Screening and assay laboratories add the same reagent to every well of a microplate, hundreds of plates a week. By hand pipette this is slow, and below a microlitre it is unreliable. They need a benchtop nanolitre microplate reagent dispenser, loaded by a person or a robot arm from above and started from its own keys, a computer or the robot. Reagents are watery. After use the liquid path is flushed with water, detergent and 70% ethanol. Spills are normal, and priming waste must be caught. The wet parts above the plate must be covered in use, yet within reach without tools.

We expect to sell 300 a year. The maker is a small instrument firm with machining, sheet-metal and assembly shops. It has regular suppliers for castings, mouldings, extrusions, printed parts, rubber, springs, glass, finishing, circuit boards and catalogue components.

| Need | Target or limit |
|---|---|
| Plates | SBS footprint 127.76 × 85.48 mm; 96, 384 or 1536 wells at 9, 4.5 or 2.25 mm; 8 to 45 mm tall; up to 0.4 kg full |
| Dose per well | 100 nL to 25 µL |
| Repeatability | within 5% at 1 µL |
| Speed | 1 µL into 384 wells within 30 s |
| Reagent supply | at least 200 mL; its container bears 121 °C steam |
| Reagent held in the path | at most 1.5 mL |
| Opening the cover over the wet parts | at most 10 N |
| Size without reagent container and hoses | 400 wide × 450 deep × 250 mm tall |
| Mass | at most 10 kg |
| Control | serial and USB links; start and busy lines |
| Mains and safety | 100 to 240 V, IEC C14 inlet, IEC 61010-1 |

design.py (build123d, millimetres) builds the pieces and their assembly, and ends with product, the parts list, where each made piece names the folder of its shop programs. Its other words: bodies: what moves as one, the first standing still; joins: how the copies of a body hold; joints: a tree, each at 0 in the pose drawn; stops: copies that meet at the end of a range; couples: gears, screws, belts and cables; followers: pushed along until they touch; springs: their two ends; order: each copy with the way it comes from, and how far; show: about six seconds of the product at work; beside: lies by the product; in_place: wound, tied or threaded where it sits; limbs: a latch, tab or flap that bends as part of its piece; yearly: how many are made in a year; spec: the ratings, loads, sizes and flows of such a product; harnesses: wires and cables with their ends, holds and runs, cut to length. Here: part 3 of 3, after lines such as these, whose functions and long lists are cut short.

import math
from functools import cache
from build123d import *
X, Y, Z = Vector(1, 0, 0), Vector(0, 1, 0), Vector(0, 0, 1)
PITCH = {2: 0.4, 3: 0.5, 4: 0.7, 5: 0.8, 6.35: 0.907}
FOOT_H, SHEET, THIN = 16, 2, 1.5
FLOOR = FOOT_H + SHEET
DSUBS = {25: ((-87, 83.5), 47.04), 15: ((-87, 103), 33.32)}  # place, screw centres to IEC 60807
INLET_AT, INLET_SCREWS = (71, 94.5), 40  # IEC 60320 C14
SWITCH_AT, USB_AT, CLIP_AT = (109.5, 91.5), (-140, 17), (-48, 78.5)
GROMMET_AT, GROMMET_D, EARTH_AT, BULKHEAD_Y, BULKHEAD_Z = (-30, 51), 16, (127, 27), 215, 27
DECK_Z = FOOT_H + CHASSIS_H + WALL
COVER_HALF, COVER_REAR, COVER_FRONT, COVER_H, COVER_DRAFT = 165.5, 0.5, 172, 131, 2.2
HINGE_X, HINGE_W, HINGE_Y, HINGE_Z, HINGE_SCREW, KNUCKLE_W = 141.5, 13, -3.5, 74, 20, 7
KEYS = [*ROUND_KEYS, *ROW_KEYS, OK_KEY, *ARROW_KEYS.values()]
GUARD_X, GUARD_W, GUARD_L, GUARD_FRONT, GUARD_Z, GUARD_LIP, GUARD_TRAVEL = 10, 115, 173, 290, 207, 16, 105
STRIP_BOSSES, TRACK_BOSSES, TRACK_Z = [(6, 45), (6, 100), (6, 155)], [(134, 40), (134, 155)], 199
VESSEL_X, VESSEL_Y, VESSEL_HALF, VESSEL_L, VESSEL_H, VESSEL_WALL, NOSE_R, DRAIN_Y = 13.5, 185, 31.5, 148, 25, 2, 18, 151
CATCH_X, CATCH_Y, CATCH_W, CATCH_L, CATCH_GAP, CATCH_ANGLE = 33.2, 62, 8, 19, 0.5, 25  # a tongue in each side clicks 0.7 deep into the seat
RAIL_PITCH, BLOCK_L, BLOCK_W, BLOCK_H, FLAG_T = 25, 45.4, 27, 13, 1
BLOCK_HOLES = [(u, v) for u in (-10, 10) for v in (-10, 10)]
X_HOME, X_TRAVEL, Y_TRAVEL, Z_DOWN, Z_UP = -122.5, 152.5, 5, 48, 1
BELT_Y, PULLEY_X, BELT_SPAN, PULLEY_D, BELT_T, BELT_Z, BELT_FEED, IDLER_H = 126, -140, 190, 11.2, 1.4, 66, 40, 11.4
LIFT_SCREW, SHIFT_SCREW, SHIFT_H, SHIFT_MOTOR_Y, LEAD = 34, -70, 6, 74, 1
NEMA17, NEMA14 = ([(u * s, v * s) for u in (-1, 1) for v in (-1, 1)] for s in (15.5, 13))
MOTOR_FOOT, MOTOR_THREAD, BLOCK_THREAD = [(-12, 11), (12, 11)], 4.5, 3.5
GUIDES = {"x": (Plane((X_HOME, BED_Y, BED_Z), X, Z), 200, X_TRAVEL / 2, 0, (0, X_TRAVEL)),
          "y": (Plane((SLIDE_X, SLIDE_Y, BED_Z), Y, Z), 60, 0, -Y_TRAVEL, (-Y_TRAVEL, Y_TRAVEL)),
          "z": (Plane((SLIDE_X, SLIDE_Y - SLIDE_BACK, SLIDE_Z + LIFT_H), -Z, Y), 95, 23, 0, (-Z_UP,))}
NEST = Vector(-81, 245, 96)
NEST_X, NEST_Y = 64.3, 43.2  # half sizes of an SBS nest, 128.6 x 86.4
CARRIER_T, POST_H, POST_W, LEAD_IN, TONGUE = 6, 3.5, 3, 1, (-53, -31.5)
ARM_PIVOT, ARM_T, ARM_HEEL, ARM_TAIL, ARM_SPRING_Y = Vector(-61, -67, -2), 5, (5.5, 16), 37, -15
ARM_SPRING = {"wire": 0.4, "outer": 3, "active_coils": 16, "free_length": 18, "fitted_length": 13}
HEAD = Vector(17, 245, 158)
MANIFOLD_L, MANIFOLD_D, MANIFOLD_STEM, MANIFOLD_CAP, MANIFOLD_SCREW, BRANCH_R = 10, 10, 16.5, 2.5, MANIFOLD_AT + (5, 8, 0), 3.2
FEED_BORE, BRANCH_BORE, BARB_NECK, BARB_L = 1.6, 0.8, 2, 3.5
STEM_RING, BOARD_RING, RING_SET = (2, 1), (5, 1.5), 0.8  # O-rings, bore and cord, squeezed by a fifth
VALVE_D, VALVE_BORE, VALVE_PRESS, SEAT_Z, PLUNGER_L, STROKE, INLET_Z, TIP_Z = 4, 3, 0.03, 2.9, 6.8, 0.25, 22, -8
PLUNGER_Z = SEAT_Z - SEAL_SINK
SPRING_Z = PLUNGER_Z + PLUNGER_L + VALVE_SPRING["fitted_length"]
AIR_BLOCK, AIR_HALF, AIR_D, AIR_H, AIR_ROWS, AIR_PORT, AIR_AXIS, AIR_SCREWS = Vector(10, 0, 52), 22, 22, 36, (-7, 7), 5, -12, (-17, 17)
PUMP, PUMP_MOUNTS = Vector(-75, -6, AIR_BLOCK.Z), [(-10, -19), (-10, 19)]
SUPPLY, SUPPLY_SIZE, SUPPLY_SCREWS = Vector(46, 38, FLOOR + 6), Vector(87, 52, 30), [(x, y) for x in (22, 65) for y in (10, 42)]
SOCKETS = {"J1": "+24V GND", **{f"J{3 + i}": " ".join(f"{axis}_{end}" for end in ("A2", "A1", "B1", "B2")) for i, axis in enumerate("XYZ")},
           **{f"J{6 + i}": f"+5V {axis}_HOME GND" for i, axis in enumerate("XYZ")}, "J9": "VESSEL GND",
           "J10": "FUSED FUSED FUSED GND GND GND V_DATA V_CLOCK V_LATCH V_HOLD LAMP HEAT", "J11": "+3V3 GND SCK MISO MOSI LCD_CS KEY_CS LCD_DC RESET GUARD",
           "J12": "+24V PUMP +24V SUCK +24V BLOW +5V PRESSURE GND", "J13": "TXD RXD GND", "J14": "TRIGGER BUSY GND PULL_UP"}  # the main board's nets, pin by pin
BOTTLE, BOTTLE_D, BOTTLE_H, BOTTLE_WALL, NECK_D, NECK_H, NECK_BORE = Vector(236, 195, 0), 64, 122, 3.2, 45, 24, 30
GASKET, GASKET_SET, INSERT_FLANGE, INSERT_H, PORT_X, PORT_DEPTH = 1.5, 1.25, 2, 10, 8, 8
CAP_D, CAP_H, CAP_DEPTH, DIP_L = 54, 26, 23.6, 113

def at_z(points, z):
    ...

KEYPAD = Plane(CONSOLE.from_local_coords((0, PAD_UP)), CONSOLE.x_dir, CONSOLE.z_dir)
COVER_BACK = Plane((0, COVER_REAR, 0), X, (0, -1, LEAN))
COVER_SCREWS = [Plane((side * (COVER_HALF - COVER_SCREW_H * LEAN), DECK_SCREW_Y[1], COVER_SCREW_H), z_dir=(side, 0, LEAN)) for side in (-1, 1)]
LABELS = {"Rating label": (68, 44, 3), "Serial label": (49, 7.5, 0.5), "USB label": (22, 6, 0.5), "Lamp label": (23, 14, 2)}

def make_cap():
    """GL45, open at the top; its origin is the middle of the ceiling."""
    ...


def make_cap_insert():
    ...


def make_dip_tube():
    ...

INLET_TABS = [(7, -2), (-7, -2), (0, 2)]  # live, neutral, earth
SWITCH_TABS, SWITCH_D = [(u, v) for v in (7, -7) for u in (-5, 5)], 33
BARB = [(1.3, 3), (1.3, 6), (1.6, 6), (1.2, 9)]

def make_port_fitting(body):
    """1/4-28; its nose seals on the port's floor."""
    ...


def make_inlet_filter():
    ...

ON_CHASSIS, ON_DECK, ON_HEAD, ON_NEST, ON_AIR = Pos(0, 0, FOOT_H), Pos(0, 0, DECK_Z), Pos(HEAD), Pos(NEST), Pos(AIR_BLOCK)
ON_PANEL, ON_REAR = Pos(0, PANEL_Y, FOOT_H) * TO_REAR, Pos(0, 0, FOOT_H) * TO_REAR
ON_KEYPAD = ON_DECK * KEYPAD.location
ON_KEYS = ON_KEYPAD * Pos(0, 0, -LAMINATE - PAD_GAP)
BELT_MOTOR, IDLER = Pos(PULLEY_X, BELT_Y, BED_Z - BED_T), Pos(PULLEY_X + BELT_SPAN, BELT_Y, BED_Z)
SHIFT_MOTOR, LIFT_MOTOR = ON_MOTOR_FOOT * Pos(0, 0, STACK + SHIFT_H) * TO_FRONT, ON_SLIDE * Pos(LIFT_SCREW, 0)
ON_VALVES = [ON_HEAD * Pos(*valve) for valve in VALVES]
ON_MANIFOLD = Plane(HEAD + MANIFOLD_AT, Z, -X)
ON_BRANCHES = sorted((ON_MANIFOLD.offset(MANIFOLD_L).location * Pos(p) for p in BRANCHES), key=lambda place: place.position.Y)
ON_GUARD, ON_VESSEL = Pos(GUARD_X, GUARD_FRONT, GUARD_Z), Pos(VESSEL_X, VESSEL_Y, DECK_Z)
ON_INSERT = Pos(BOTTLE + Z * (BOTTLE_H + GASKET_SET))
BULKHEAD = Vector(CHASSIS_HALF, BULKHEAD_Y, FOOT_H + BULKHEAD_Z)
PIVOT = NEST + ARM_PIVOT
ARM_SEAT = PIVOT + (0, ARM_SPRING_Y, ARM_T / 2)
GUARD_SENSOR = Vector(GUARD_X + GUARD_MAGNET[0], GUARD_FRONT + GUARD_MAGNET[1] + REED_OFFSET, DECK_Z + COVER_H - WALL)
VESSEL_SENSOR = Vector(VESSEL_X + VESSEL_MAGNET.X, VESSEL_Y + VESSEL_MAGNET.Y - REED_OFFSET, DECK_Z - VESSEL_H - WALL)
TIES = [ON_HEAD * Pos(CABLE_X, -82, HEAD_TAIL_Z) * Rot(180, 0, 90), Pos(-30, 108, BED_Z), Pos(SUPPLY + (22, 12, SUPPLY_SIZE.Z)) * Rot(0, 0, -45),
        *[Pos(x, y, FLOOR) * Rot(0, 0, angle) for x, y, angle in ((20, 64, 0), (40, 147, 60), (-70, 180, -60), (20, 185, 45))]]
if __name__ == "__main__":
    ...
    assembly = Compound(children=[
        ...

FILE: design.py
        ON_INSERT * make_cap_insert(),  # Cap insert-1
        ON_INSERT * Pos(0, 0, INSERT_FLANGE) * make_cap(),  # Cap-1
        ON_INSERT * Pos(-PORT_X, 0, -DIP_L) * make_dip_tube(),  # Dip tube-1
        ON_INSERT * Pos(-PORT_X, 0, -DIP_L) * make_inlet_filter(),  # Liquid filter-1
        ON_INSERT * Pos(-PORT_X, 0, INSERT_H + 1) * make_port_fitting([(1, 3), (1, 6), (1.2, 6), (0.9, 9)]),  # Liquid fitting-1
        ON_INSERT * Pos(PORT_X, 0, INSERT_H + 1) * make_port_fitting([(3, 3), (3, 5), (7.5, 6), (7.5, 9), *[(r, z + 7) for r, z in BARB]]),  # Air filter-1
    ])


def made(name, material, finish, **more):
    return name, {"folder": name.lower().replace(" ", "_"), "material": material, "finish": finish, **more}


def bought(name, what, material, finish, grams, **more):
    return name, {"bought": what, "material": material, "finish": finish, "grams": grams, **more}


def threads(places, way, d, length, male=False, pitch=None):
    return [{"male": male, "d": d, "pitch": pitch or PITCH[d], "from": Vector(p), "to": Vector(p) + way * length} for p in places]


def copies(name, last, first=1):
    return [f"{name}-{i}" for i in range(first, last + 1)]


def put(what, way=Z, travel=40, **more):
    return {"put": [what] if isinstance(what, str) else what, "from": way, "travel": travel, **more}


def group(name, first, *steps):
    return {"group": name, "steps": [{"put": [first] if isinstance(first, str) else first}, *steps]}


def joint(name, kind, on, moves, at, axis, span=None, **more):
    return {"name": name, "type": kind, "on": on, "moves": moves, "at": at, "axis": axis, **({"range": span} if span else {}), **more}


def stop(name, at, *between):
    return {"joint": name, "at": at, "between": between}


def act(name, move, start, to, grip, place, by, curve, hold="Chassis-1"):
    return {"act": name, "joint": move, "from": start, "to": to, "grip": grip, "at": place.position, "hold": hold, "by": by, "curve": curve, "source": "worked"}


def end(on, by, at, out, **more):
    return {"on": on, "by": by, "at": at, "out": out, **more}


def terminals(on, by, places, out):
    return end(on, by, sum(places, Vector()) / len(places), out, pins={str(pin): place for pin, place in enumerate(places, 1)}, row=X)


def socket(ref, board="Main board-1"):
    return {"board": board, "ref": ref, "keyed": "label"}


def harness(name, after, first, last, nets, size, amps, *way, colours=None, holds=None):
    """Wires from pin to pin between two ends."""
    wires = [[net, f"a.{pin}", f"b.{pin}", f"{size} {colour}", amps] for pin, (net, colour) in enumerate(zip(nets.split(), colours or COLOURS), 1)]
    return {"name": name, "after": after, "ends": {"a": first, "b": last}, "holds": holds or {}, "runs": [["a", *way, "b"]], "wires": wires}


def from_board(name, after, ref, last, *more, **how):
    return harness(name, after, socket(ref), last, SOCKETS[ref], *more, **how)


def hose(name, after, kind, d, first, last, *way, holds=None):
    return {"name": name, "after": after, "ends": {"a": end(first[0], "fitting", *first[1:]), "b": end(last[0], "fitting", *last[1:])}, "holds": holds or {},
            "runs": [["a", *way, "b"]], "cables": [{"kind": kind, "d": d, "from": "a", "to": "b"}]}


def tie(number, d):
    mount = Plane(TIES[number - 1])
    return {"tie": f"Tie mount-{number}", "at": mount.origin + mount.z_dir * (3.6 + d / 2), "along": mount.x_dir}


def behind_panel(centre, places, depth):
    return [(ON_PANEL * Pos(*centre, -depth) * Pos(*place)).position for place in places]


ORIGIN, CHANNELS, OUT = [(0, 0, 0)], range(1, 9), KEYPAD.z_dir
COLOURS = ["red", "black", "orange", "yellow", "green", "blue", "violet", "grey", "white", "brown"]
MAINS, EARTH = ["brown", "blue"], ["green-yellow"]
AIR_HOSE, FEED_HOSE, BRANCH_HOSE = ("clear silicone hose 4x2.5", 4), (f"clear silicone hose 3x{FEED_BORE}", 3), (f"clear silicone hose 1.6x{BRANCH_BORE}", 1.6)
INLET_ENDS, SWITCH_ENDS = behind_panel(INLET_AT, INLET_TABS, 25), behind_panel(SWITCH_AT, SWITCH_TABS, SWITCH_D)
SENSOR_ENDS = [end(f"Home sensor-{i}", "lead", GUIDES[axis][0].from_local_coords(at), out, row=Z)
               for i, (axis, at, out) in enumerate((("x", (0, 28, 9), Y), ("y", (4 - Y_TRAVEL, 26, 9), Y), ("z", (0, 28, 9), -X)), 1)]
AIR_LOADS = ["pump.1", "pump.2", "suck.1", "suck.2", "blow.1", "blow.2", "gauge.1", "gauge.2", "gauge.3"]
HARNESSES = [
    harness("Inlet", "@air", terminals("Mains inlet-1", "spade 4.8", INLET_ENDS[:2], Y), terminals("Mains switch-1", "spade 4.8", SWITCH_ENDS[:2], Y),
            "L N", "0.75 mm2", 1, 72, (90, 76, 112), colours=MAINS),
    harness("Mains", "@air", terminals("Mains switch-1", "spade 4.8", SWITCH_ENDS[2:], Y), end("Power supply-1", "lead", SUPPLY + (63.5, 38, SUPPLY_SIZE.Z), Z, row=X),
            "L_ON N_ON", "0.75 mm2", 1, 60, (109.5, 78, 88), colours=MAINS),
    harness("Earth", "@air", terminals("Mains inlet-1", "spade 4.8", INLET_ENDS[2:], Y), end("Earth stud-1", "ring M4", (*EARTH_AT, FLOOR + 0.5), -X, row=Z),
            "PE", "0.75 mm2", 0, 95, (60, 64, 116), (52, 66, 90), "tie", 72, (86, 28, 46), colours=EARTH, holds={"tie": tie(3, 2.4)}),
    from_board("24 V", "@air", "J1", end("Power supply-1", "lead", SUPPLY + (0, SUPPLY_SIZE.Y / 2, 5), -X, row=Y), "AWG20", 3, 72, (4, 50, 54), (7, 62, 32), "tie", 31,
               holds={"tie": tie(4, 3.2)}),
    from_board("Serial", "@air", "J13", terminals("Serial connector-1", "solder", behind_panel(DSUBS[25][0], [(2.77 * (pin - 7), 1.42) for pin in (2, 3, 7)], 11), Y),
               "AWG26", 0.01, 100, (-92, 46, 85)),
    from_board("Remote", "@air", "J14", terminals("Remote connector-1", "solder", behind_panel(DSUBS[15][0], [(2.77 * (pin - 4.5), 1.42) for pin in range(1, 5)], 11), Y),
               "AWG26", 0.01, 115, (-104, 46, 100)),
    from_board("Belt motor", "@shift motor", "J3", end("Belt motor-1", "lead", BELT_MOTOR.position + (0, -21, -8), -Y, row=X), "AWG26", 1, 60, (-136, 84, 60)),
    from_board("Shift motor", "@shift motor", "J4", end("Screw motor-1", "lead", SHIFT_MOTOR.position + (-17.5, -22, 0), -X, row=Z), "AWG26", 0.8, 128, (-60, 62, 60)),
    from_board("Lift motor", "@shift motor", "J5", end("Screw motor-2", "lead", LIFT_MOTOR.position + (-17.5, 0, -25), -X, row=Y), "AWG26 flex", 0.8, 215, (30, 122, 40), (-52, 98, 50)),
    from_board("Carrier sensor", "@shift motor", "J6", SENSOR_ENDS[0], "AWG26", 0.03, 120, (-44, 100, 48), "tie", 100, (-115, 198, 55), holds={"tie": tie(6, 2)}),
    from_board("Shift sensor", "@shift motor", "J7", SENSOR_ENDS[1], "AWG26", 0.03, 130, (-26, 100, 48), "tie", 130, (62, 192, 50), (66, 178, 68), holds={"tie": tie(7, 2)}),
    from_board("Lift sensor", "@shift motor", "J8", SENSOR_ENDS[2], "AWG26 flex", 0.03, 180, (44, 112, 150), (-8, 90, 104)),
    from_board("Vessel sensor", "@deck", "J9", end("Reed switch-1", "lead", VESSEL_SENSOR + (0, -10, -2), -Y, row=X), "AWG26", 0.01, 142, (5, 140, 46), (-10, 92, 50)),
    harness("Head", "Head board-1", socket("J10") | {"after": "@head"}, socket("J1", "Head board-1"), SOCKETS["J10"], "AWG28 flex", 0.75,
            112, (-35, 80, 64), (-54, 102, 67), "bed", 178, (-2, 112, 104), (30, 132, 150), "head", 46,
            colours=["red"] * 3 + ["black"] * 3 + COLOURS[2:], holds={"bed": tie(2, 3) | {"after": "@head"}, "head": tie(1, 3) | {"after": "@head board"}}),
    from_board("Keypad", "@head", "J11", socket("J1", "Key board-1"), "AWG28 flex", 0.2, 65, "clip", 220, (-39, 26, 140), (-55, 75, 135), (-90, 50, 140),
               holds={"clip": {"by": "Cable clip-1", "at": behind_panel(CLIP_AT, [(9, 0)], SHEET + 3)[0], "along": Z}}),
    harness("Guard sensor", "@keypad", socket("J2", "Key board-1"), end("Reed switch-2", "lead", GUARD_SENSOR + (0, -10, -2), -Y, row=X), "GUARD GND", "AWG26", 0.01,
            115, (-50, 20, 182), "rear", 64, "roof", 40, "front", 43,
            holds={name: {"by": "tape", "on": "Cover-1", "at": (*at, GUARD_SENSOR.Z - 1), "along": way} for name, at, way in (("rear", (25, 15), X),
                   ("roof", (GUARD_SENSOR.X, 50), Y), ("front", (GUARD_SENSOR.X, 90), Y))}),
    {"name": "Air supply", "after": "@air",
     "ends": {"a": socket("J12"), "pump": end("Air pump-1", "lead", PUMP + (-25, -16.5, 13.5), Z, row=X),
              **{name: end(f"Air valve-{i + 1}", "lead", AIR_BLOCK + (-7.5, -AIR_D - 11, AIR_ROWS[i]), -X, row=Z) for i, name in enumerate(("suck", "blow"))},
              "gauge": end("Pressure sensor-1", "lead", AIR_BLOCK + (AIR_HALF + 16, AIR_AXIS, AIR_ROWS[0]), X, row=Y)},
     "holds": {"fork": {"at": (GROMMET_AT[0], -12, FOOT_H + GROMMET_AT[1]), "along": -Y}},
     "runs": [["a", 65, (GROMMET_AT[0], 8, FOOT_H + GROMMET_AT[1]), "fork"], ["fork", 95, (-60, -22, 75), "pump"], ["fork", 68, (-28, -33, 56), "suck"],
              ["fork", 55, (-20, -32, 64), "blow"], ["fork", 145, (10, -22, 75), (60, -16, 64), "gauge"]],
     "wires": [[net, f"a.{pin}", load, f"AWG26 {colour}", 0.2] for pin, (net, load, colour) in enumerate(zip(SOCKETS["J12"].split(), AIR_LOADS, COLOURS), 1)]},
    *[hose(f"Pump hose {i}", "@air", *AIR_HOSE, ("Air pump-1", (PUMP.X + 37, AIR_AXIS, PUMP.Z + z), X), (f"Hose barb-{i}", AIR_BLOCK + (-AIR_HALF - 9, AIR_AXIS, z), -X), 17)
      for i, z in enumerate(AIR_ROWS, 1)],
    hose("Outlet hose", "@air", *AIR_HOSE, ("Hose barb-3", AIR_BLOCK + (AIR_PORT, 9, 0), Y), ("Air outlet-1", BULKHEAD - X * 14, -X), 146, "tie", 138, holds={"tie": tie(5, 4)}),
    hose("Pressure tube", "Cap-1", *AIR_HOSE, ("Air outlet-1", BULKHEAD + X * 9, X), ("Air filter-1", ON_INSERT.position + (PORT_X, 0, INSERT_H + 17), Z), 270, (222, 245, 70), (244, 240, 175)),
    hose("Reagent tube", "Cap-1", *FEED_HOSE, ("Liquid fitting-1", ON_INSERT.position + (-PORT_X, 0, INSERT_H + 10), Z), ("Manifold-1", ON_MANIFOLD.offset(-MANIFOLD_STEM - BARB_L).origin, X), 192, (205, 210, 195)),
    *[hose(f"Branch tube {i}", "@head", *BRANCH_HOSE, (f"Branch barb-{i}", branch.position - X * (MANIFOLD_CAP + BARB_L), -X), (f"Valve core-{i}", valve.position + Z * INLET_Z, Z),
           round(74 + abs(valve.position.Y - HEAD.Y) / 4), valve.position + (12, 0, INLET_Z + 11)) for i, valve, branch in zip(CHANNELS, ON_VALVES, ON_BRANCHES)]]

ALUMINIUM, STEEL, ACETAL, BLUE = "aluminium 6061-T6", "steel DC01", "acetal (POM)", "#0a2fb0 paint"
GUIDE, STEPPER, ACTUATOR = "miniature ball guide, size 12", "stepper motor NEMA 17, 1 A 0.25 N m 4 W", "stepper motor NEMA 14 with lead screw Tr6x1, 0.8 A 0.1 N m 3 W"
ROCKER, KEY = "rocker switch with thermal circuit breaker in both poles, 250 V 2 A, 5 N", "tactile switch 6 x 6 x 5, 1.6 N"
M5_STUB, PORT_STUB = threads(ORIGIN, -Z, 5, 4, True), threads(ORIGIN, -Z, 6.35, PORT_DEPTH - 1, True)

STANDARD = {  # screws of the axes, the arm's pivot and the pump go in with threadlocker
    "ISO4762 M2x8": ["Air valve screw"],
    "ISO4762 M3x6": ["Angle screw", "Hood screw", "Board screw", "Pump screw", "Shift motor screw", "Hinge screw", "Key board screw"],
    "ISO4762 M3x8": ["Rail screw", "Sensor screw", "Motor screw", "Clamp screw", "Deck screw", "Panel screw", "Block screw"],
    "ISO4762 M3x10": ["Inlet screw", "Flange screw"], "ISO4762 M3x12": ["Leaf screw", "Supply screw"], "ISO4762 M4x8": ["Mains cover screw"], "ISO4026 M3x6": ["Manifold screw"],
    "ISO4762 M3x25": ["Air block screw", "Lift bracket screw"], "ISO4762 M4x10": ["Foot screw", "Pillar screw"],
    "ISO4762 M4x14": ["Bed screw", "Carrier screw"], "ISO4762 M4x16": ["Column screw", "Head screw"], "ISO7380 M3x6": ["Cover screw"],
    "ISO7380 M3x8": ["Bracket screw"], "ISO7380 M3x25": ["Idler screw"], "ISO10511 M3": ["Idler nut"], "ISO10642 M3x16": ["Retainer screw"], "ISO4026 M3x5": ["Set screw"],
    "TAPPING 2.9x6.5": ["Guard stop screw"], "TAPPING 2.9x13": ["Strip screw"], "TAPPING 2.9x19": ["Track screw"],
    "ISO4032 M3": ["Panel nut", "Leaf nut"], "ISO4032 M4": ["Earth nut"], "ISO4032 M5": ["Outlet nut"], "STUD M4x12": ["Earth stud"],
    "STANDOFF M3x10": ["Board standoff"], "STANDOFF M3x5": ["Keypad standoff"], "CLINCH M3": ["Clinch nut", "Wall nut", "Deck nut", "Hood nut", "Cover nut"], "CLINCH M4": ["Foot nut", "Floor nut"],
    "ISO2338 4x14": ["Stop pin"], "ISO2338 4x45": ["Opener pin"], "ISO2338 3x12": ["Hinge pin"], "ISO2338 3x10": ["Dowel"]}
COVER_OPEN, SCREW_OUT, CAP_OFF, PRESSURE, RELIEF = 90 + COVER_DRAFT, 2520, 1080, 0.55, 1
ARM_SHUT = -math.degrees(math.asin((TONGUE[0] - ARM_PIVOT.X) / math.hypot(*ARM_HEEL)) - math.atan2(*ARM_HEEL))

product = {
    "name": "Nanolitre microplate reagent dispenser",
    "yearly": 300,
    "pieces": dict([
        made("Chassis", STEEL, BLUE), made("Hood", STEEL, BLUE), made("Hood end", STEEL, BLUE),
        *[made(name, STEEL, "zinc steel") for name in ("Hood angle", "Cover angle", "Motor bracket", "Belt clamp")],
        made("Deck", "PC-ABS V0", "white plastic"), made("Cover", "PC-ABS V0", "#5b8fd0 plastic"),
        made("Guard", "PC-ABS V0", "#2450a8 plastic"), made("Priming vessel", "PP", "#0c38b4 plastic", set=True),
        made("Hinge leaf", ALUMINIUM, "#1b1b1d anodised aluminium"), made("Hinge base", ALUMINIUM, "#1b1b1d anodised aluminium"),
        made("Guard strip", ACETAL, "black plastic"), made("Guard track", ACETAL, "black plastic"), made("Locking arm", ACETAL, "white plastic"),
        made("Keypad overlay", "PC", "#2c58b8 plastic", flexible=True), made("Keypad plate", "aluminium 5052-H32", "aluminium"),
        *[made(name, "PET", "white plastic") for name in LABELS],
        *[made(name, ALUMINIUM, "aluminium") for name in ("Bed", "Pillar", "Carriage", "Cross slide", "Column", "Lift bracket", "Air block", "Plate carrier", "Head", "Valve retainer")],
        *[made(name, "stainless steel 304", "stainless steel") for name in ("Flag", "Splash shield", "Idler bush")],
        made("Lamp lens", "acrylic", "clear"), *[made(name, "PEEK", "#ddd5c4 plastic") for name in ("Manifold", "Manifold cap", "Bobbin")],
        made("Nozzle", "stainless steel 316", "stainless steel", set=True), made("Valve sleeve", "stainless steel 316", "stainless steel"),
        made("Valve core", "stainless steel 430", "stainless steel"), made("Plunger", "stainless steel 430", "stainless steel"),
        made("Valve seal", "rubber FKM", "black rubber"), made("Valve coil", "copper winding", "copper"),
        made("Valve spring", "stainless steel 304", "stainless steel"), made("Arm spring", "stainless steel 304", "stainless steel"),
        made("Bottle", "PP", "#ecece8 plastic", threads=threads([(0, 0, BOTTLE_H - 2)], -Z, NECK_D, 11, True, 4)),
        made("Cap", "PP", "white plastic", threads=threads(ORIGIN, -Z, NECK_D, 16, pitch=4)),
        made("Cap insert", "PP", "white plastic"), made("Gasket", "silicone", "white rubber"), made("Dip tube", "FEP", "clear", flexible=True),
        *[made(name, "FR4", "green plastic") for name in ("Main board", "Key board", "Head board")],
        made("Mains cover", STEEL, "zinc steel"), made("Branch barb", "stainless steel 316", "stainless steel"), made("Window film", "PET", "clear", flexible=True),
        *[(name, {"bought": "ORING {}x{}".format(*size), "finish": "black rubber"}) for name, size in (("Stem O-ring", STEM_RING), ("Board O-ring", BOARD_RING))],
        *[(name, {"bought": what, "finish": "stainless steel"}) for what, names in STANDARD.items() for name in names],
        *[bought(name, "washer ISO7093 M3", "stainless steel", "stainless steel", 0.3) for name in ("Wide washer", "Inner washer", "Leaf washer")],
        bought("Connector washer", "plain washer 3.7 x 8 x 0.5", "stainless steel", "stainless steel", 0.15),
        ("Magnet", {"bought": "MAGNET 6x3", "finish": "nickel"}),  # of a grade that bears the autoclave
        bought("Felt pad", "adhesive felt pad, round, 6 x 7.5", "felt", "black felt", 0.06),
        bought("Supply spacer", "spacer 3.2 x 7 x 6", "brass", "brass", 1.6), bought("Lock washer", "toothed lock washer DIN6798 M4", "steel", "zinc steel", 0.2),
        bought("Foot", "screw-on rubber foot 36 x 16 with steel washer", "rubber", "black rubber", 16),
        bought("Serial connector", "D-sub plug, 25 pins, solder cups", "steel", "zinc steel", 12),
        bought("Remote connector", "D-sub plug, 15 pins, solder cups", "steel", "zinc steel", 8),
        bought("Mains inlet", "mains inlet IEC C14, 250 V 10 A", "PA6", "black plastic", 12),
        bought("Mains switch", ROCKER, "PA6", "black plastic", 10), bought("Rocker", ROCKER, "PA6", "black plastic", 3),
        bought("Power supply", "potted power supply with leads, IP67, class II, 100-240 V to 24 V 75 W, with input fuse", "PBT", "black plastic", 220, threads=threads(SUPPLY_SCREWS, Z, 3, 5)),
        bought("Cable clip", "nylon cable clip", "PA6", "white plastic", 0.4), bought("Tie mount", "adhesive cable tie mount 10 x 10", "PA6", "white plastic", 0.2),
        bought("Grommet", "rubber grommet 16 x 13", "rubber", "black rubber", 0.6),
        bought("Pump mount", "vibration mount 8 x 6, M3 stud and M3 socket", "rubber", "black rubber", 1.5, threads=threads(ORIGIN, -Z, 3, 6, True) + threads([(0, 0, 6)], -Z, 3, 5)),
        bought("Air pump", "brushless diaphragm air pump 24 V 5 W, 2.5 L/min, 1.4 bar", "PPS", "black plastic", 190),
        bought("Air valve", "3/2 solenoid air valve 24 V 1 W with port gasket", "PBT", "black plastic", 12),
        bought("Hose barb", "hose barb M5 for 2.5 mm bore, with seal", "brass", "brass", 2, threads=M5_STUB),
        bought("Relief valve", "relief valve M5, 1 bar, with seal", "brass", "brass", 6, threads=M5_STUB),
        bought("Pressure sensor", "pressure sensor M5, -1 to 1 bar, 5 V, with seal", "stainless steel", "stainless steel", 8, threads=M5_STUB),
        bought("Air outlet", "bulkhead hose barb M5 for 2.5 mm bore", "stainless steel", "stainless steel", 3, threads=threads(ORIGIN, -Z, 5, 8, True)),
        *[bought(name, GUIDE, "stainless steel", "steel", 0.65 * GUIDES[axis][1]) for name, axis in (("Carrier rail", "x"), ("Shift rail", "y"), ("Lift rail", "z"))],
        bought("Guide block", GUIDE, "stainless steel", "steel", 54, threads=threads(at_z(BLOCK_HOLES, BLOCK_H), -Z, 3, BLOCK_THREAD)),
        bought("Home sensor", "slotted optical sensor 5 V with leads", "PBT", "black plastic", 3),
        bought("Belt motor", STEPPER, "steel", "blackened steel", 200, threads=threads(NEMA17, -Z, 3, MOTOR_THREAD)),
        bought("Belt motor shaft", STEPPER, "steel", "steel", 5.5),
        bought("Screw motor", ACTUATOR, "steel", "blackened steel", 120, threads=threads(NEMA14, -Z, 3, MOTOR_THREAD)),
        *[bought(name, ACTUATOR, "stainless steel", "stainless steel", 3 + 0.2 * length, threads=threads([(0, 0, 3)], Z, 6, length - 3, True, LEAD)) for name, length in (("Shift lead screw", 38), ("Lift lead screw", 80))],
        bought("Lead nut", "flanged lead nut Tr6x1", ACETAL, "black plastic", 2, threads=threads(ORIGIN, Z, 6, 14, pitch=LEAD)),
        bought("Pulley", "timing pulley GT2, 20 teeth", "aluminium", "aluminium", 6, threads=threads([(8, 0, -4)], -X, 3, 5.5)),
        bought("Idler", "idler GT2, 20 teeth, bore 5", "aluminium", "aluminium", 4),  # it runs on two ball bearings of its own
        bought("Belt", "timing belt GT2 420 x 6", "rubber", "black rubber", 4),
        bought("Pivot screw", "shoulder screw 4 x 5, M3", "stainless steel", "stainless steel", 1, threads=threads(ORIGIN, -Z, 3, 4, True)),
        bought("Microplate", "SBS microplate, 96 wells", "PS", "clear", 45, prop=True),
        bought("Orifice jewel", "sapphire orifice 1 x 0.5, bore 0.08", "sapphire", "clear", 0.002),
        bought("Coil pin", "tinned terminal pin 0.6 x 4.5", "brass", "brass", 0.01),
        bought("Reed switch", "reed switch sensor with leads, adhesive", "ABS", "black plastic", 1),
        bought("Display", "TFT display module 3.5 inch, SPI, 3.3 V 0.4 W", "glass", "#1a2430 plastic", 45),
        bought("Start switch", KEY, "PA6", "black plastic", 0.2), bought("Start button", KEY, "PA6", "black plastic", 0.1),
        bought("Liquid filter", "push-on inlet filter 10 um", "PP", "white plastic", 0.3),
        bought("Liquid fitting", "barbed fitting 1/4-28", "PP", "white plastic", 0.5, threads=PORT_STUB),
        bought("Air filter", "disc air filter 0.2 um, 1/4-28 to barb", "PP", "white plastic", 1.5, threads=PORT_STUB)]),
    "bodies": {
        "frame": ["Chassis-1"],
        "carrier": ["Guide block-1", "Flag-1", "Carriage-1", *copies("Block screw", 4), "Belt clamp-1", *copies("Clamp screw", 2), "Plate carrier-1",
                    *copies("Carrier screw", 2), *copies("Dowel", 2), "Pivot screw-1", "Arm spring-1"],
        "arm": ["Locking arm-1"], "plate": ["Microplate-1"], "pulley": ["Belt motor shaft-1", "Pulley-1", "Set screw-1"], "idler": ["Idler-1"],
        "slide": ["Guide block-2", "Flag-2", "Cross slide-1", *copies("Block screw", 8, 5), "Column-1", *copies("Column screw", 2), "Lead nut-1",
                  *copies("Flange screw", 2), "Screw motor-2", *copies("Motor screw", 8, 5), "Lift rail-1", *copies("Rail screw", 15, 12), "Stop pin-5",
                  "Home sensor-3", *copies("Sensor screw", 6, 5)],
        "shift screw": ["Shift lead screw-1"], "lift screw": ["Lift lead screw-1"],
        "head": ["Guide block-3", "Flag-3", "Lift bracket-1", *copies("Lift bracket screw", 4), "Lead nut-2", *copies("Flange screw", 4, 3), "Head-1",
                 "Splash shield-1", *copies("Head screw", 2), "Valve retainer-1", *copies("Retainer screw", 2), "Head board-1", "Lamp lens-1", "Lamp label-1",
                 "Manifold-1", "Manifold cap-1", "Manifold screw-1", "Tie mount-1", *copies("Coil pin", 16), *copies("Dowel", 4, 3), *copies("Board O-ring", 2),
                 *[f"{name}-{i}" for name in ("Nozzle", "Orifice jewel", "Valve sleeve", "Valve core", "Valve spring", "Bobbin", "Valve coil", "Stem O-ring", "Branch barb") for i in CHANNELS]],
        **{f"plunger {i}": [f"Plunger-{i}", f"Valve seal-{i}"] for i in CHANNELS},
        "cover": ["Cover-1", "Reed switch-2", "Felt pad-1", "Guard strip-1", "Guard track-1", "Keypad overlay-1", "Window film-1", "Keypad plate-1", "Key board-1", "Display-1", "Start switch-1",
                  *copies("Keypad standoff", 6), *copies("Key board screw", 6), *copies("Strip screw", 3),
                  *[f"{name}-{i}" for name in ("Hinge leaf", "Leaf screw", "Leaf washer", "Leaf nut", "Track screw") for i in (1, 2)]],
        "cover screw 1": ["Cover screw-1"], "cover screw 2": ["Cover screw-2"], "guard": ["Guard-1", "Magnet-2", "Guard stop screw-1"],
        "vessel": ["Priming vessel-1", "Magnet-1"], "cap": ["Cap-1"], "rocker": ["Rocker-1"], "start key": ["Start button-1"]},
    "joins": [
        *[[name, "Hood-1", "weld"] for name in copies("Hood end", 2)],  # TIG, ground flush
        *[[name, "Chassis-1", "press"] for name in ["Earth stud-1", *copies("Board standoff", 6), *copies("Clinch nut", 2), *copies("Wall nut", 6), *copies("Deck nut", 4), *copies("Foot nut", 4), *copies("Floor nut", 2)]],
        *[[f"{name} nut-{i}", f"{name} angle-{i}", "press"] for name in ("Cover", "Hood") for i in (1, 2)],
        *[[name, "Chassis-1", "glue"] for name in ("Rating label-1", "Serial label-1", "USB label-1", *copies("Tie mount", 7, 4))],
        ["Mains switch-1", "Chassis-1", "snap"], ["Grommet-1", "Chassis-1", "snap"], ["Tie mount-2", "Bed-1", "glue"], ["Tie mount-3", "Power supply-1", "glue"],
        *[[name, "Bed-1", "press"] for name in ["Opener pin-1", *copies("Stop pin", 4)]], ["Stop pin-5", "Column-1", "press"],
        *[[name, "Carriage-1", "press"] for name in copies("Dowel", 2)], *[[name, "Lift bracket-1", "press"] for name in copies("Dowel", 4, 3)],
        ["Lamp lens-1", "Head-1", "glue"], *[[name, "Manifold cap-1", "press"] for name in copies("Branch barb", 8)], ["Lamp label-1", "Head-1", "glue"], ["Tie mount-1", "Head-1", "glue"],
        *[[f"{inner}-{i}", f"{outer}-{i}", how] for i in CHANNELS  # the sleeve is pushed on, then laser-welded all round
          for inner, outer, how in (("Nozzle", "Orifice jewel", "stake"), ("Nozzle", "Valve sleeve", "weld"), ("Valve core", "Valve sleeve", "weld"), ("Valve seal", "Plunger", "overmould"))],
        *[[f"Coil pin-{2 * i - k}", other, how] for i in CHANNELS for k in (0, 1)
          for other, how in ((f"Bobbin-{i}", "glue"), (f"Valve coil-{i}", "solder"), ("Head board-1", "solder"))],
        ["Priming vessel-1", "Magnet-1", "stake"], ["Felt pad-1", "Cover-1", "glue"], ["Magnet-2", "Guard-1", "glue"], ["Reed switch-1", "Deck-1", "glue"], ["Reed switch-2", "Cover-1", "glue"],
        *[[f"Hinge pin-{i}", f"Hinge base-{i}", "press"] for i in (1, 2)],
        *[[name, "Keypad plate-1", "press"] for name in copies("Keypad standoff", 6)],
        ["Keypad overlay-1", "Window film-1", "glue"], ["Window film-1", "Keypad plate-1", "glue"], ["Keypad plate-1", "Cover-1", "glue"],  # acrylic transfer tape
        ["Display-1", "Key board-1", "solder"], ["Start switch-1", "Key board-1", "solder"],
        ["Manifold cap-1", "Manifold-1", "weld"],  # ultrasonic, and leak-tested, before it goes into the head
        ["Dip tube-1", "Cap insert-1", "press"], ["Liquid filter-1", "Dip tube-1", "press"]],
    "joints": [
        joint("belt motor", "hinge", "frame", "pulley", BELT_MOTOR.position, -Z, [0, X_TRAVEL * 360 / BELT_FEED]),
        joint("idler", "hinge", "frame", "idler", IDLER.position, -Z),
        joint("carrier", "slide", "frame", "carrier", GUIDES["x"][0].origin, X, [0, X_TRAVEL]),
        joint("arm", "hinge", "carrier", "arm", PIVOT, Z, [ARM_SHUT, 0]),
        joint("plate", "slide", "carrier", "plate", NEST, Z, [0, 20], loose=True),
        joint("shift motor", "hinge", "frame", "shift screw", SHIFT_MOTOR.position, -Y, [-Y_TRAVEL * 360 / LEAD, Y_TRAVEL * 360 / LEAD]),
        joint("shift", "slide", "frame", "slide", GUIDES["y"][0].origin, Y, [-Y_TRAVEL, Y_TRAVEL]),
        joint("lift motor", "hinge", "slide", "lift screw", LIFT_MOTOR.position, -Z, [-Z_DOWN * 360 / LEAD, Z_UP * 360 / LEAD]),
        joint("lift", "slide", "slide", "head", GUIDES["z"][0].origin, Z, [-Z_DOWN, Z_UP]),
        *[joint(f"valve {i}", "slide", "head", f"plunger {i}", ON_VALVES[i - 1].position + Z * 7, Z, [0, STROKE]) for i in CHANNELS],
        *[joint(f"cover screw {i}", "screw", "frame", f"cover screw {i}", p.origin + Z * DECK_Z, p.z_dir, [0, SCREW_OUT], pitch=PITCH[3], comes_out=True)
          for i, p in enumerate(COVER_SCREWS, 1)],
        joint("cover", "hinge", "frame", "cover", (0, HINGE_Y, HINGE_Z), X, [0, COVER_OPEN], holds_by="hand", after={"cover screw 1": SCREW_OUT, "cover screw 2": SCREW_OUT}),
        joint("guard", "slide", "cover", "guard", (GUARD_X + GUARD_W, 140, TRACK_Z), Y, [-GUARD_TRAVEL, 0], holds_by=["Felt pad-1", "Guard-1"]),
        joint("vessel", "slide", "frame", "vessel", ON_VESSEL.position, Y, [0, 130], comes_out=True, holds_by=["Priming vessel-1", "Deck-1"]),
        joint("cap", "screw", "frame", "cap", ON_INSERT.position, Z, [0, CAP_OFF], pitch=4, comes_out=True),
        joint("power", "hinge", "frame", "rocker", (ON_PANEL * Pos(*SWITCH_AT, -1)).position, -X, [0, 24], holds_by=["Rocker-1", "Mains switch-1"]),
        joint("start", "slide", "cover", "start key", (ON_KEYS * Pos(*KEYS[0], 3)).position, -OUT, [0, 0.25])],
    "stops": [
        stop("carrier", 0, "Guide block-1", "Stop pin-1"), stop("carrier", X_TRAVEL, "Guide block-1", "Stop pin-2"),
        stop("shift", -Y_TRAVEL, "Guide block-2", "Stop pin-3"), stop("shift", Y_TRAVEL, "Guide block-2", "Stop pin-4"),
        stop("lift", Z_UP, "Guide block-3", "Stop pin-5"), stop("lift", -Z_DOWN, "Guide block-3", "Cross slide-1"),
        stop("arm", ARM_SHUT, "Locking arm-1", "Plate carrier-1"),
        *[stop(f"valve {i}", 0, f"Valve seal-{i}", f"Nozzle-{i}") for i in CHANNELS],
        *[stop(f"valve {i}", STROKE, f"Plunger-{i}", f"Valve core-{i}") for i in CHANNELS],
        stop("cover", 0, "Cover-1", "Deck-1"), stop("cover", COVER_OPEN, "Hinge leaf-1", "Hinge base-1"),  # open, it leans past centre
        *[stop("guard", end, "Guard stop screw-1", "Guard track-1") for end in (-GUARD_TRAVEL, 0)], stop("cap", 0, "Cap-1", "Cap insert-1")],
    "couples": [
        {"follows": "idler", "drive": "belt motor", "between": ["Idler-1", "Pulley-1"], "belt": "Belt-1"},
        {"follows": "carrier", "drive": "belt motor", "ratio": BELT_FEED / 360, "between": ["Belt clamp-1", "Pulley-1"], "belt": "Belt-1"},
        {"follows": "shift", "drive": "shift motor", "ratio": LEAD / 360, "between": ["Lead nut-1", "Shift lead screw-1"]},
        {"follows": "lift", "drive": "lift motor", "ratio": LEAD / 360, "between": ["Lead nut-2", "Lift lead screw-1"]}],
    "followers": [{"joint": "arm", "between": ["Locking arm-1", "Opener pin-1"], "toward": -1},  # on a plate it comes to rest 4 degrees short of its stop
                  *[{"joint": f"catch {i}", "between": [f"catch {i}", "Deck-1"], "toward": -1} for i in (1, 2)]],
    "limbs": [{"name": f"catch {i}", "of": "Priming vessel-1", "at": ON_VESSEL.position + (side * (VESSEL_HALF - 1), CATCH_Y, CATCH_L - VESSEL_H), "axis": Y * side, "range": [0, 3],
               "box": [(side * VESSEL_HALF + 3 * u, CATCH_Y + u * (CATCH_W / 2 + 1), z - VESSEL_H) for u, z in ((-1, 0), (1, CATCH_L))]} for i, side in ((1, -1), (2, 1))],
    "springs": [
        {"copy": "Arm spring-1", "from": ["arm", ARM_SEAT], "to": ["carrier", ARM_SEAT + X * ARM_SPRING["fitted_length"]]},
        *[{"copy": f"Valve spring-{i}", "from": [f"plunger {i}", p.position + Z * (PLUNGER_Z + PLUNGER_L)], "to": ["head", p.position + Z * SPRING_Z]}
          for i, p in enumerate(ON_VALVES, 1)]],
    "beside": ["Bottle-1"],
    "harnesses": HARNESSES,
    "order": [
        {"put": ["Chassis-1"]}, put(["Earth stud-1", *copies("Board standoff", 6), *copies("Clinch nut", 2), *copies("Floor nut", 2)], -Z), put(copies("Wall nut", 6), Y), put(copies("Deck nut", 4), -Z, 10),
        put([*copies("Foot nut", 4), *copies("Supply spacer", 4)], Z, 130), put("Lock washer-1"),
        put(copies("Foot", 4), -Z), put(copies("Foot screw", 4), -Z), put(copies("Hinge base", 2), -Y), put(copies("Hinge screw", 4), Y),
        {"put": ["Power supply-1"], "path": [[0, 10, 0], [0, 0, 130]]}, put(copies("Supply screw", 4), -Z),
        {"put": ["Main board-1"], "path": [[0, 0, 0.5], [0, 2.5, 0], [0, 0, 10], [12, 6, 0], [0, 0, 22], [0, 15, 0], [0, 0, 100]]}, put(copies("Board screw", 6), Z, 120),
        put([*copies("Pillar", 4), "Tie mount-3", *copies("Tie mount", 7, 4)], Z, 80), put(copies("Pillar screw", 4), -Z), put("Air outlet-1", X), put("Outlet nut-1", -X, 20),
        put(["Rating label-1", "Serial label-1", "USB label-1", "Grommet-1", *copies("Pump mount", 2)], -Y),
        *[step for i in (1, 2) for step in (group(f"hood angle {i}", f"Hood angle-{i}", put(f"Hood nut-{i}", -Z)), put(f"@hood angle {i}", -Y))],
        put(["Mains switch-1", "Rocker-1"], -Y), put(["Serial connector-1", "Remote connector-1", "Mains inlet-1", "Cable clip-1"], Y), put(["Wide washer-3", *copies("Connector washer", 2)], -Y),
        put([*copies("Panel screw", 5), *copies("Inlet screw", 2), *copies("Angle screw", 2)], -Y), put(copies("Panel nut", 7), Y),
        put("Air pump-1", -Y), put(copies("Pump screw", 2), -Y),
        group("air", "Air block-1", put(copies("Air valve", 2), -Y), put(copies("Air valve screw", 4), -Y), put(copies("Hose barb", 2), -X),
              put("Hose barb-3", Y), put("Relief valve-1", -Z), put("Pressure sensor-1", X)),
        put("@air", -Y), put(copies("Air block screw", 2), -Y), put("Earth nut-1"),
        group("belt motor", ["Belt motor-1", "Belt motor shaft-1"], put("Pulley-1"), put("Set screw-1", -Y)),
        group("carriage", "Carriage-1", put(copies("Dowel", 2))),
        group("bed", "Bed-1", put("@belt motor", -Z), put(copies("Motor screw", 4)),
              put(["Carrier rail-1", "Guide block-1"], Z, 60), put(["Shift rail-1", "Guide block-2"]), put(copies("Rail screw", 8, 3)),
              put(copies("Rail screw", 2), aside={"Guide block-1": X * 60}), put("Rail screw-9", aside={"Guide block-2": Y * 8}),
              put(copies("Rail screw", 11, 10), aside={"Guide block-2": Y * -26}), put(["Opener pin-1", "Tie mount-2", *copies("Stop pin", 4)]),
              put(copies("Home sensor", 2)), put(copies("Sensor screw", 4)), {"put": ["Flag-1"], "path": [[0, -8, 0], [0, 0, 50]]}, put("Flag-2", X),
              put("Idler bush-1"), put("Idler-1"), put("Idler screw-1"), {"put": ["Belt-1"], "in_place": "threaded"}, put("Inner washer-3", -Z), put("Idler nut-1", -Z),
              put("@carriage"), put(copies("Block screw", 4)), put("Belt clamp-1"), put(copies("Clamp screw", 2), -Y)),
        {"put": ["@bed"], "path": [[10.5, 0, 0], [0, 0, 120]]}, put(copies("Bed screw", 4)),
        group("lift bracket", "Lift bracket-1", put(copies("Dowel", 4, 3)), put("Lead nut-2", -Z), put(copies("Flange screw", 4, 3), -Z)),
        group("lift", "Cross slide-1", put(["Screw motor-2", "Lift lead screw-1"], -Z, 90), put(copies("Motor screw", 8, 5)), put("Column-1", -Y),
              put([*copies("Column screw", 2), "Lead nut-1"], -Y), put(copies("Flange screw", 2), -Y), put(["Lift rail-1", "Guide block-3"], Y),
              put(copies("Rail screw", 13, 12), Y, aside={"Guide block-3": Z * -Z_DOWN}),
              put([*copies("Rail screw", 15, 14), "Stop pin-5", "Home sensor-3"], Y), put(copies("Sensor screw", 6, 5), Y), put("Flag-3", X, 60),
              put("@lift bracket", Z, 60), put(copies("Lift bracket screw", 4), Y)),
        put("@lift", Z, 80), put(copies("Block screw", 8, 5), Z, 20),
        group("shift motor", "Motor bracket-1", put(["Screw motor-1", "Shift lead screw-1"], -Y, 50), put(copies("Shift motor screw", 4), Y)),
        {"put": ["@shift motor"], "path": [[0, -23, 0], [0, 0, 100]]}, put(copies("Bracket screw", 2)),
        put("Mains cover-1", Z, 130), put(copies("Lock washer", 3, 2)), put(copies("Mains cover screw", 2)),
        group("deck", "Deck-1", put("Reed switch-1", -Z)), put("@deck", Z, 150),
        *[group(f"angle {i}", f"Cover angle-{i}", put(f"Cover nut-{i}", -p.z_dir)) for i, p in enumerate(COVER_SCREWS, 1)],
        put("@angle 1"), put("@angle 2"), put(copies("Inner washer", 2)), put(copies("Deck screw", 4)),
        group("carrier", "Plate carrier-1", put("Arm spring-1", -X), put("Locking arm-1", -X), put("Pivot screw-1")),
        put("@carrier"), put(copies("Carrier screw", 2)),
        *[step for i in CHANNELS for step in (
            group(f"plunger {i}", f"Plunger-{i}", put(f"Valve seal-{i}", -Z, 5)),
            group(f"valve body {i}", f"Nozzle-{i}", *[put(name, Z, 20) for name in (f"Valve sleeve-{i}", f"@plunger {i}", f"Valve spring-{i}", f"Valve core-{i}")]),
            group(f"valve {i}", f"Orifice jewel-{i}", put(f"@valve body {i}", Z, 5), put(f"Stem O-ring-{i}", Z, 10)),
            group(f"coil {i}", f"Bobbin-{i}", put(copies("Coil pin", 2 * i, 2 * i - 1), -Z, 5), {"put": [f"Valve coil-{i}"], "in_place": "wound"}))],
        group("head board", "Head board-1", *[put(f"@coil {i}", Z, 15) for i in CHANNELS]),
        group("manifold", "Manifold cap-1", put(copies("Branch barb", 8), X, 10), put("Manifold-1", X, 10)),
        group("retainer", "Valve retainer-1", put(copies("Board O-ring", 2))),
        group("head", "Head-1", put(["Lamp lens-1", "Lamp label-1"], Y), put("Tie mount-1", -Z), put("@head board", -Z), *[put(f"@valve {i}", -Z) for i in CHANNELS],
              put("@retainer", -Z), put(copies("Retainer screw", 2), -Z), {"put": ["@manifold"], "path": [[-9, 0, 0], [0, 0, 30]]}, put("Manifold screw-1", Y)),
        put("@head"), put("Splash shield-1"), put(copies("Head screw", 2)),
        group("guard", "Guard-1", put("Magnet-2", -Z)),
        group("key board", "Key board-1", put("Display-1", OUT), put(["Start switch-1", "Start button-1"], OUT)),
        group("keypad", "Keypad plate-1", put(copies("Keypad standoff", 6), OUT), put("@key board", -OUT), put(copies("Key board screw", 6), -OUT), put("Window film-1", OUT), put("Keypad overlay-1", OUT)),
        group("cover", "Cover-1", put(["Reed switch-2", "Felt pad-1"], -Z, 140), put("@guard", Y, 60), {"put": ["Guard stop screw-1"], "path": [[10, 0, 0], [0, 0, -120]]},
              put(["Guard strip-1", "Guard track-1"], -Z, 130), put([*copies("Strip screw", 3), *copies("Track screw", 2)], -Z), put("@keypad", OUT),
              put(copies("Hinge leaf", 2), -Y), put(copies("Leaf screw", 2), COVER_BACK.z_dir), *[put(copies(name, 2), -COVER_BACK.z_dir, 10) for name in ("Leaf washer", "Leaf nut")]),
        put("@cover", Z, 140), put("Hinge pin-1", -X), put("Hinge pin-2", X), *[put(f"Cover screw-{i}", p.z_dir) for i, p in enumerate(COVER_SCREWS, 1)],
        group("hood", "Hood-1", put("Hood end-1", -X), put("Hood end-2", X)),
        put("@hood", -Y, 70), put(copies("Wide washer", 2)), put(copies("Hood screw", 2)), put(copies("Hood screw", 4, 3), -Z),
        group("vessel", "Priming vessel-1", put("Magnet-1", -Z)), put("@vessel", Y, 140), put("Microplate-1"),
        group("stopper", "Cap insert-1", put(["Liquid fitting-1", "Air filter-1"]), put(["Gasket-1", "Dip tube-1"], -Z), put("Liquid filter-1", -Z)),
        put("Bottle-1"), put("@stopper", Z, 130), put("Cap-1", Z, 60)],
    "spec": {
        "volts": 230, "watts": 100, "bar": PRESSURE, "range_c": [10, 40], "meets": ["water", "ethanol", "detergent"],
        "mates": [["Plate carrier-1", "SBS nest"], ["Valve retainer-1", "pitch 9"], ["Bottle-1", "GL45 neck"], ["Cap-1", "GL45 cap"], ["Cap insert-1", "1/4-28 port"]],
        "wetted": [f"{name}-1" for name in ("Bottle", "Gasket", "Cap insert", "Dip tube", "Manifold", "Manifold cap", "Valve core", "Valve spring", "Valve sleeve",
                                            "Plunger", "Valve seal", "Nozzle", "Orifice jewel", "Liquid filter", "Liquid fitting", "Priming vessel")],
        "loads": [{"in": "Bottle-1", "bar": RELIEF}, {"on": "Plate carrier-1", "newtons": 5, "way": -Z, "at": NEST + X * 30},
                  {"on": "Guard-1", "newtons": 10, "way": -Z, "at": ON_GUARD.position + (GUARD_W / 2, -7, 3.5)},
                  {"on": "Priming vessel-1", "newtons": 5, "way": -Z, "at": ON_VESSEL.position + (0, DRAIN_Y, -30)}],
        "flows": [{"of": "water", "bar": PRESSURE, "in": ON_VALVES[0].position + Z * (INLET_Z - 1), "out": ON_VALVES[0].position + Z * (TIP_Z + 2),
                   "open": {"valve 1": STROKE}, "shut": {"valve 1": 0}, "bore": 0.08}],
        "work": [{"drive": "belt motor", "by": "motor", "out": "carrier", "travel": X_TRAVEL, "newtons": 10, "rated": 250},
                 {"drive": "shift motor", "by": "motor", "out": "shift", "travel": 2 * Y_TRAVEL, "newtons": 10, "rated": 100},
                 {"drive": "lift motor", "by": "motor", "out": "lift", "travel": Z_DOWN + Z_UP, "newtons": 10, "rated": 30}],  # at 0.24 A
        "acts": [
            act("rocker switch", "power", 0, 24, "Rocker-1", ON_PANEL * Pos(*SWITCH_AT) * Pos(0, 7, 6.8), ["Mains switch-1"], [[0, 1], [9, 5], [14, -2], [24, 5]]),
            act("push the priming vessel in", "vessel", 130, 0, "Priming vessel-1", ON_VESSEL * Pos(0, DRAIN_Y + NOSE_R, -12), [["Priming vessel-1", "Deck-1"]],
                [[130, 0.2], [63, 0.2], [61, 4.5], [59, 1.8], [2, 1.8], [1, -0.5], [0, 0.2]]),
            act("pull the priming vessel out", "vessel", 0, 130, "Priming vessel-1", ON_VESSEL * Pos(VESSEL_HALF, VESSEL_L - 13, -12), [["Priming vessel-1", "Deck-1"]],
                [[0, 0.2], [1.7, 4.7], [2.5, 1.8], [60, 1.8], [63, 0.2], [130, 0.2]]),
            {"act": "hose on barb", "mate": "silicone hose 6 x 9", "grip": "Priming vessel-1", "at": (ON_VESSEL * Pos(0, DRAIN_Y, -33)).position, "hold": "Priming vessel-1",
             "by": ["hose stretch"], "curve": [[0, 0], [2, 8], [10, 18]], "source": "worked"},
            act("screw cap", "cap", CAP_OFF, 0, "Cap-1", ON_INSERT * Pos(CAP_D / 2, 0, -10), [["Gasket-1", "Bottle-1"]], [[CAP_OFF, 20], [25, 40], [0, 1200]], "Bottle-1"),
            act("plate in nest", "plate", 20, 0, "Microplate-1", ON_NEST * Pos(0, NEST_Y - 2, 9), [], [[20, -0.4], [0, -0.4]]),
            act("pull the guard out", "guard", -GUARD_TRAVEL, 0, "Guard-1", ON_GUARD * Pos(GUARD_W / 2, -9, 2), [["Felt pad-1", "Guard-1"]], [[-GUARD_TRAVEL, 2.5], [0, 2.5]]),
            act("key press", "start", 0, 0.25, "Start button-1", ON_KEYPAD * Pos(*KEYS[0]), ["Start switch-1"], [[0, 1.5], [0.15, 3.7], [0.2, 3.2], [0.25, 4.3]])]},
    "show": [
        {"move": {"power": 24}, "seconds": 0.3}, {"move": {"start": 0.25}, "light": True, "seconds": 0.3},
        {"move": {"start": 0, "lift motor": -36 * 360, "belt motor": 48.5 * 360 / BELT_FEED}, "seconds": 3},
        {"move": {f"valve {i}": STROKE for i in CHANNELS}, "seconds": 0.1},
        {"move": {"belt motor": 147.5 * 360 / BELT_FEED}, "seconds": 1.8, "steady": True},
        {"move": {f"valve {i}": 0 for i in CHANNELS}, "seconds": 0.1},
        {"move": {"belt motor": 0}, "seconds": 0.8}, {"move": {"guard": -GUARD_TRAVEL}, "seconds": 0.6}],
}
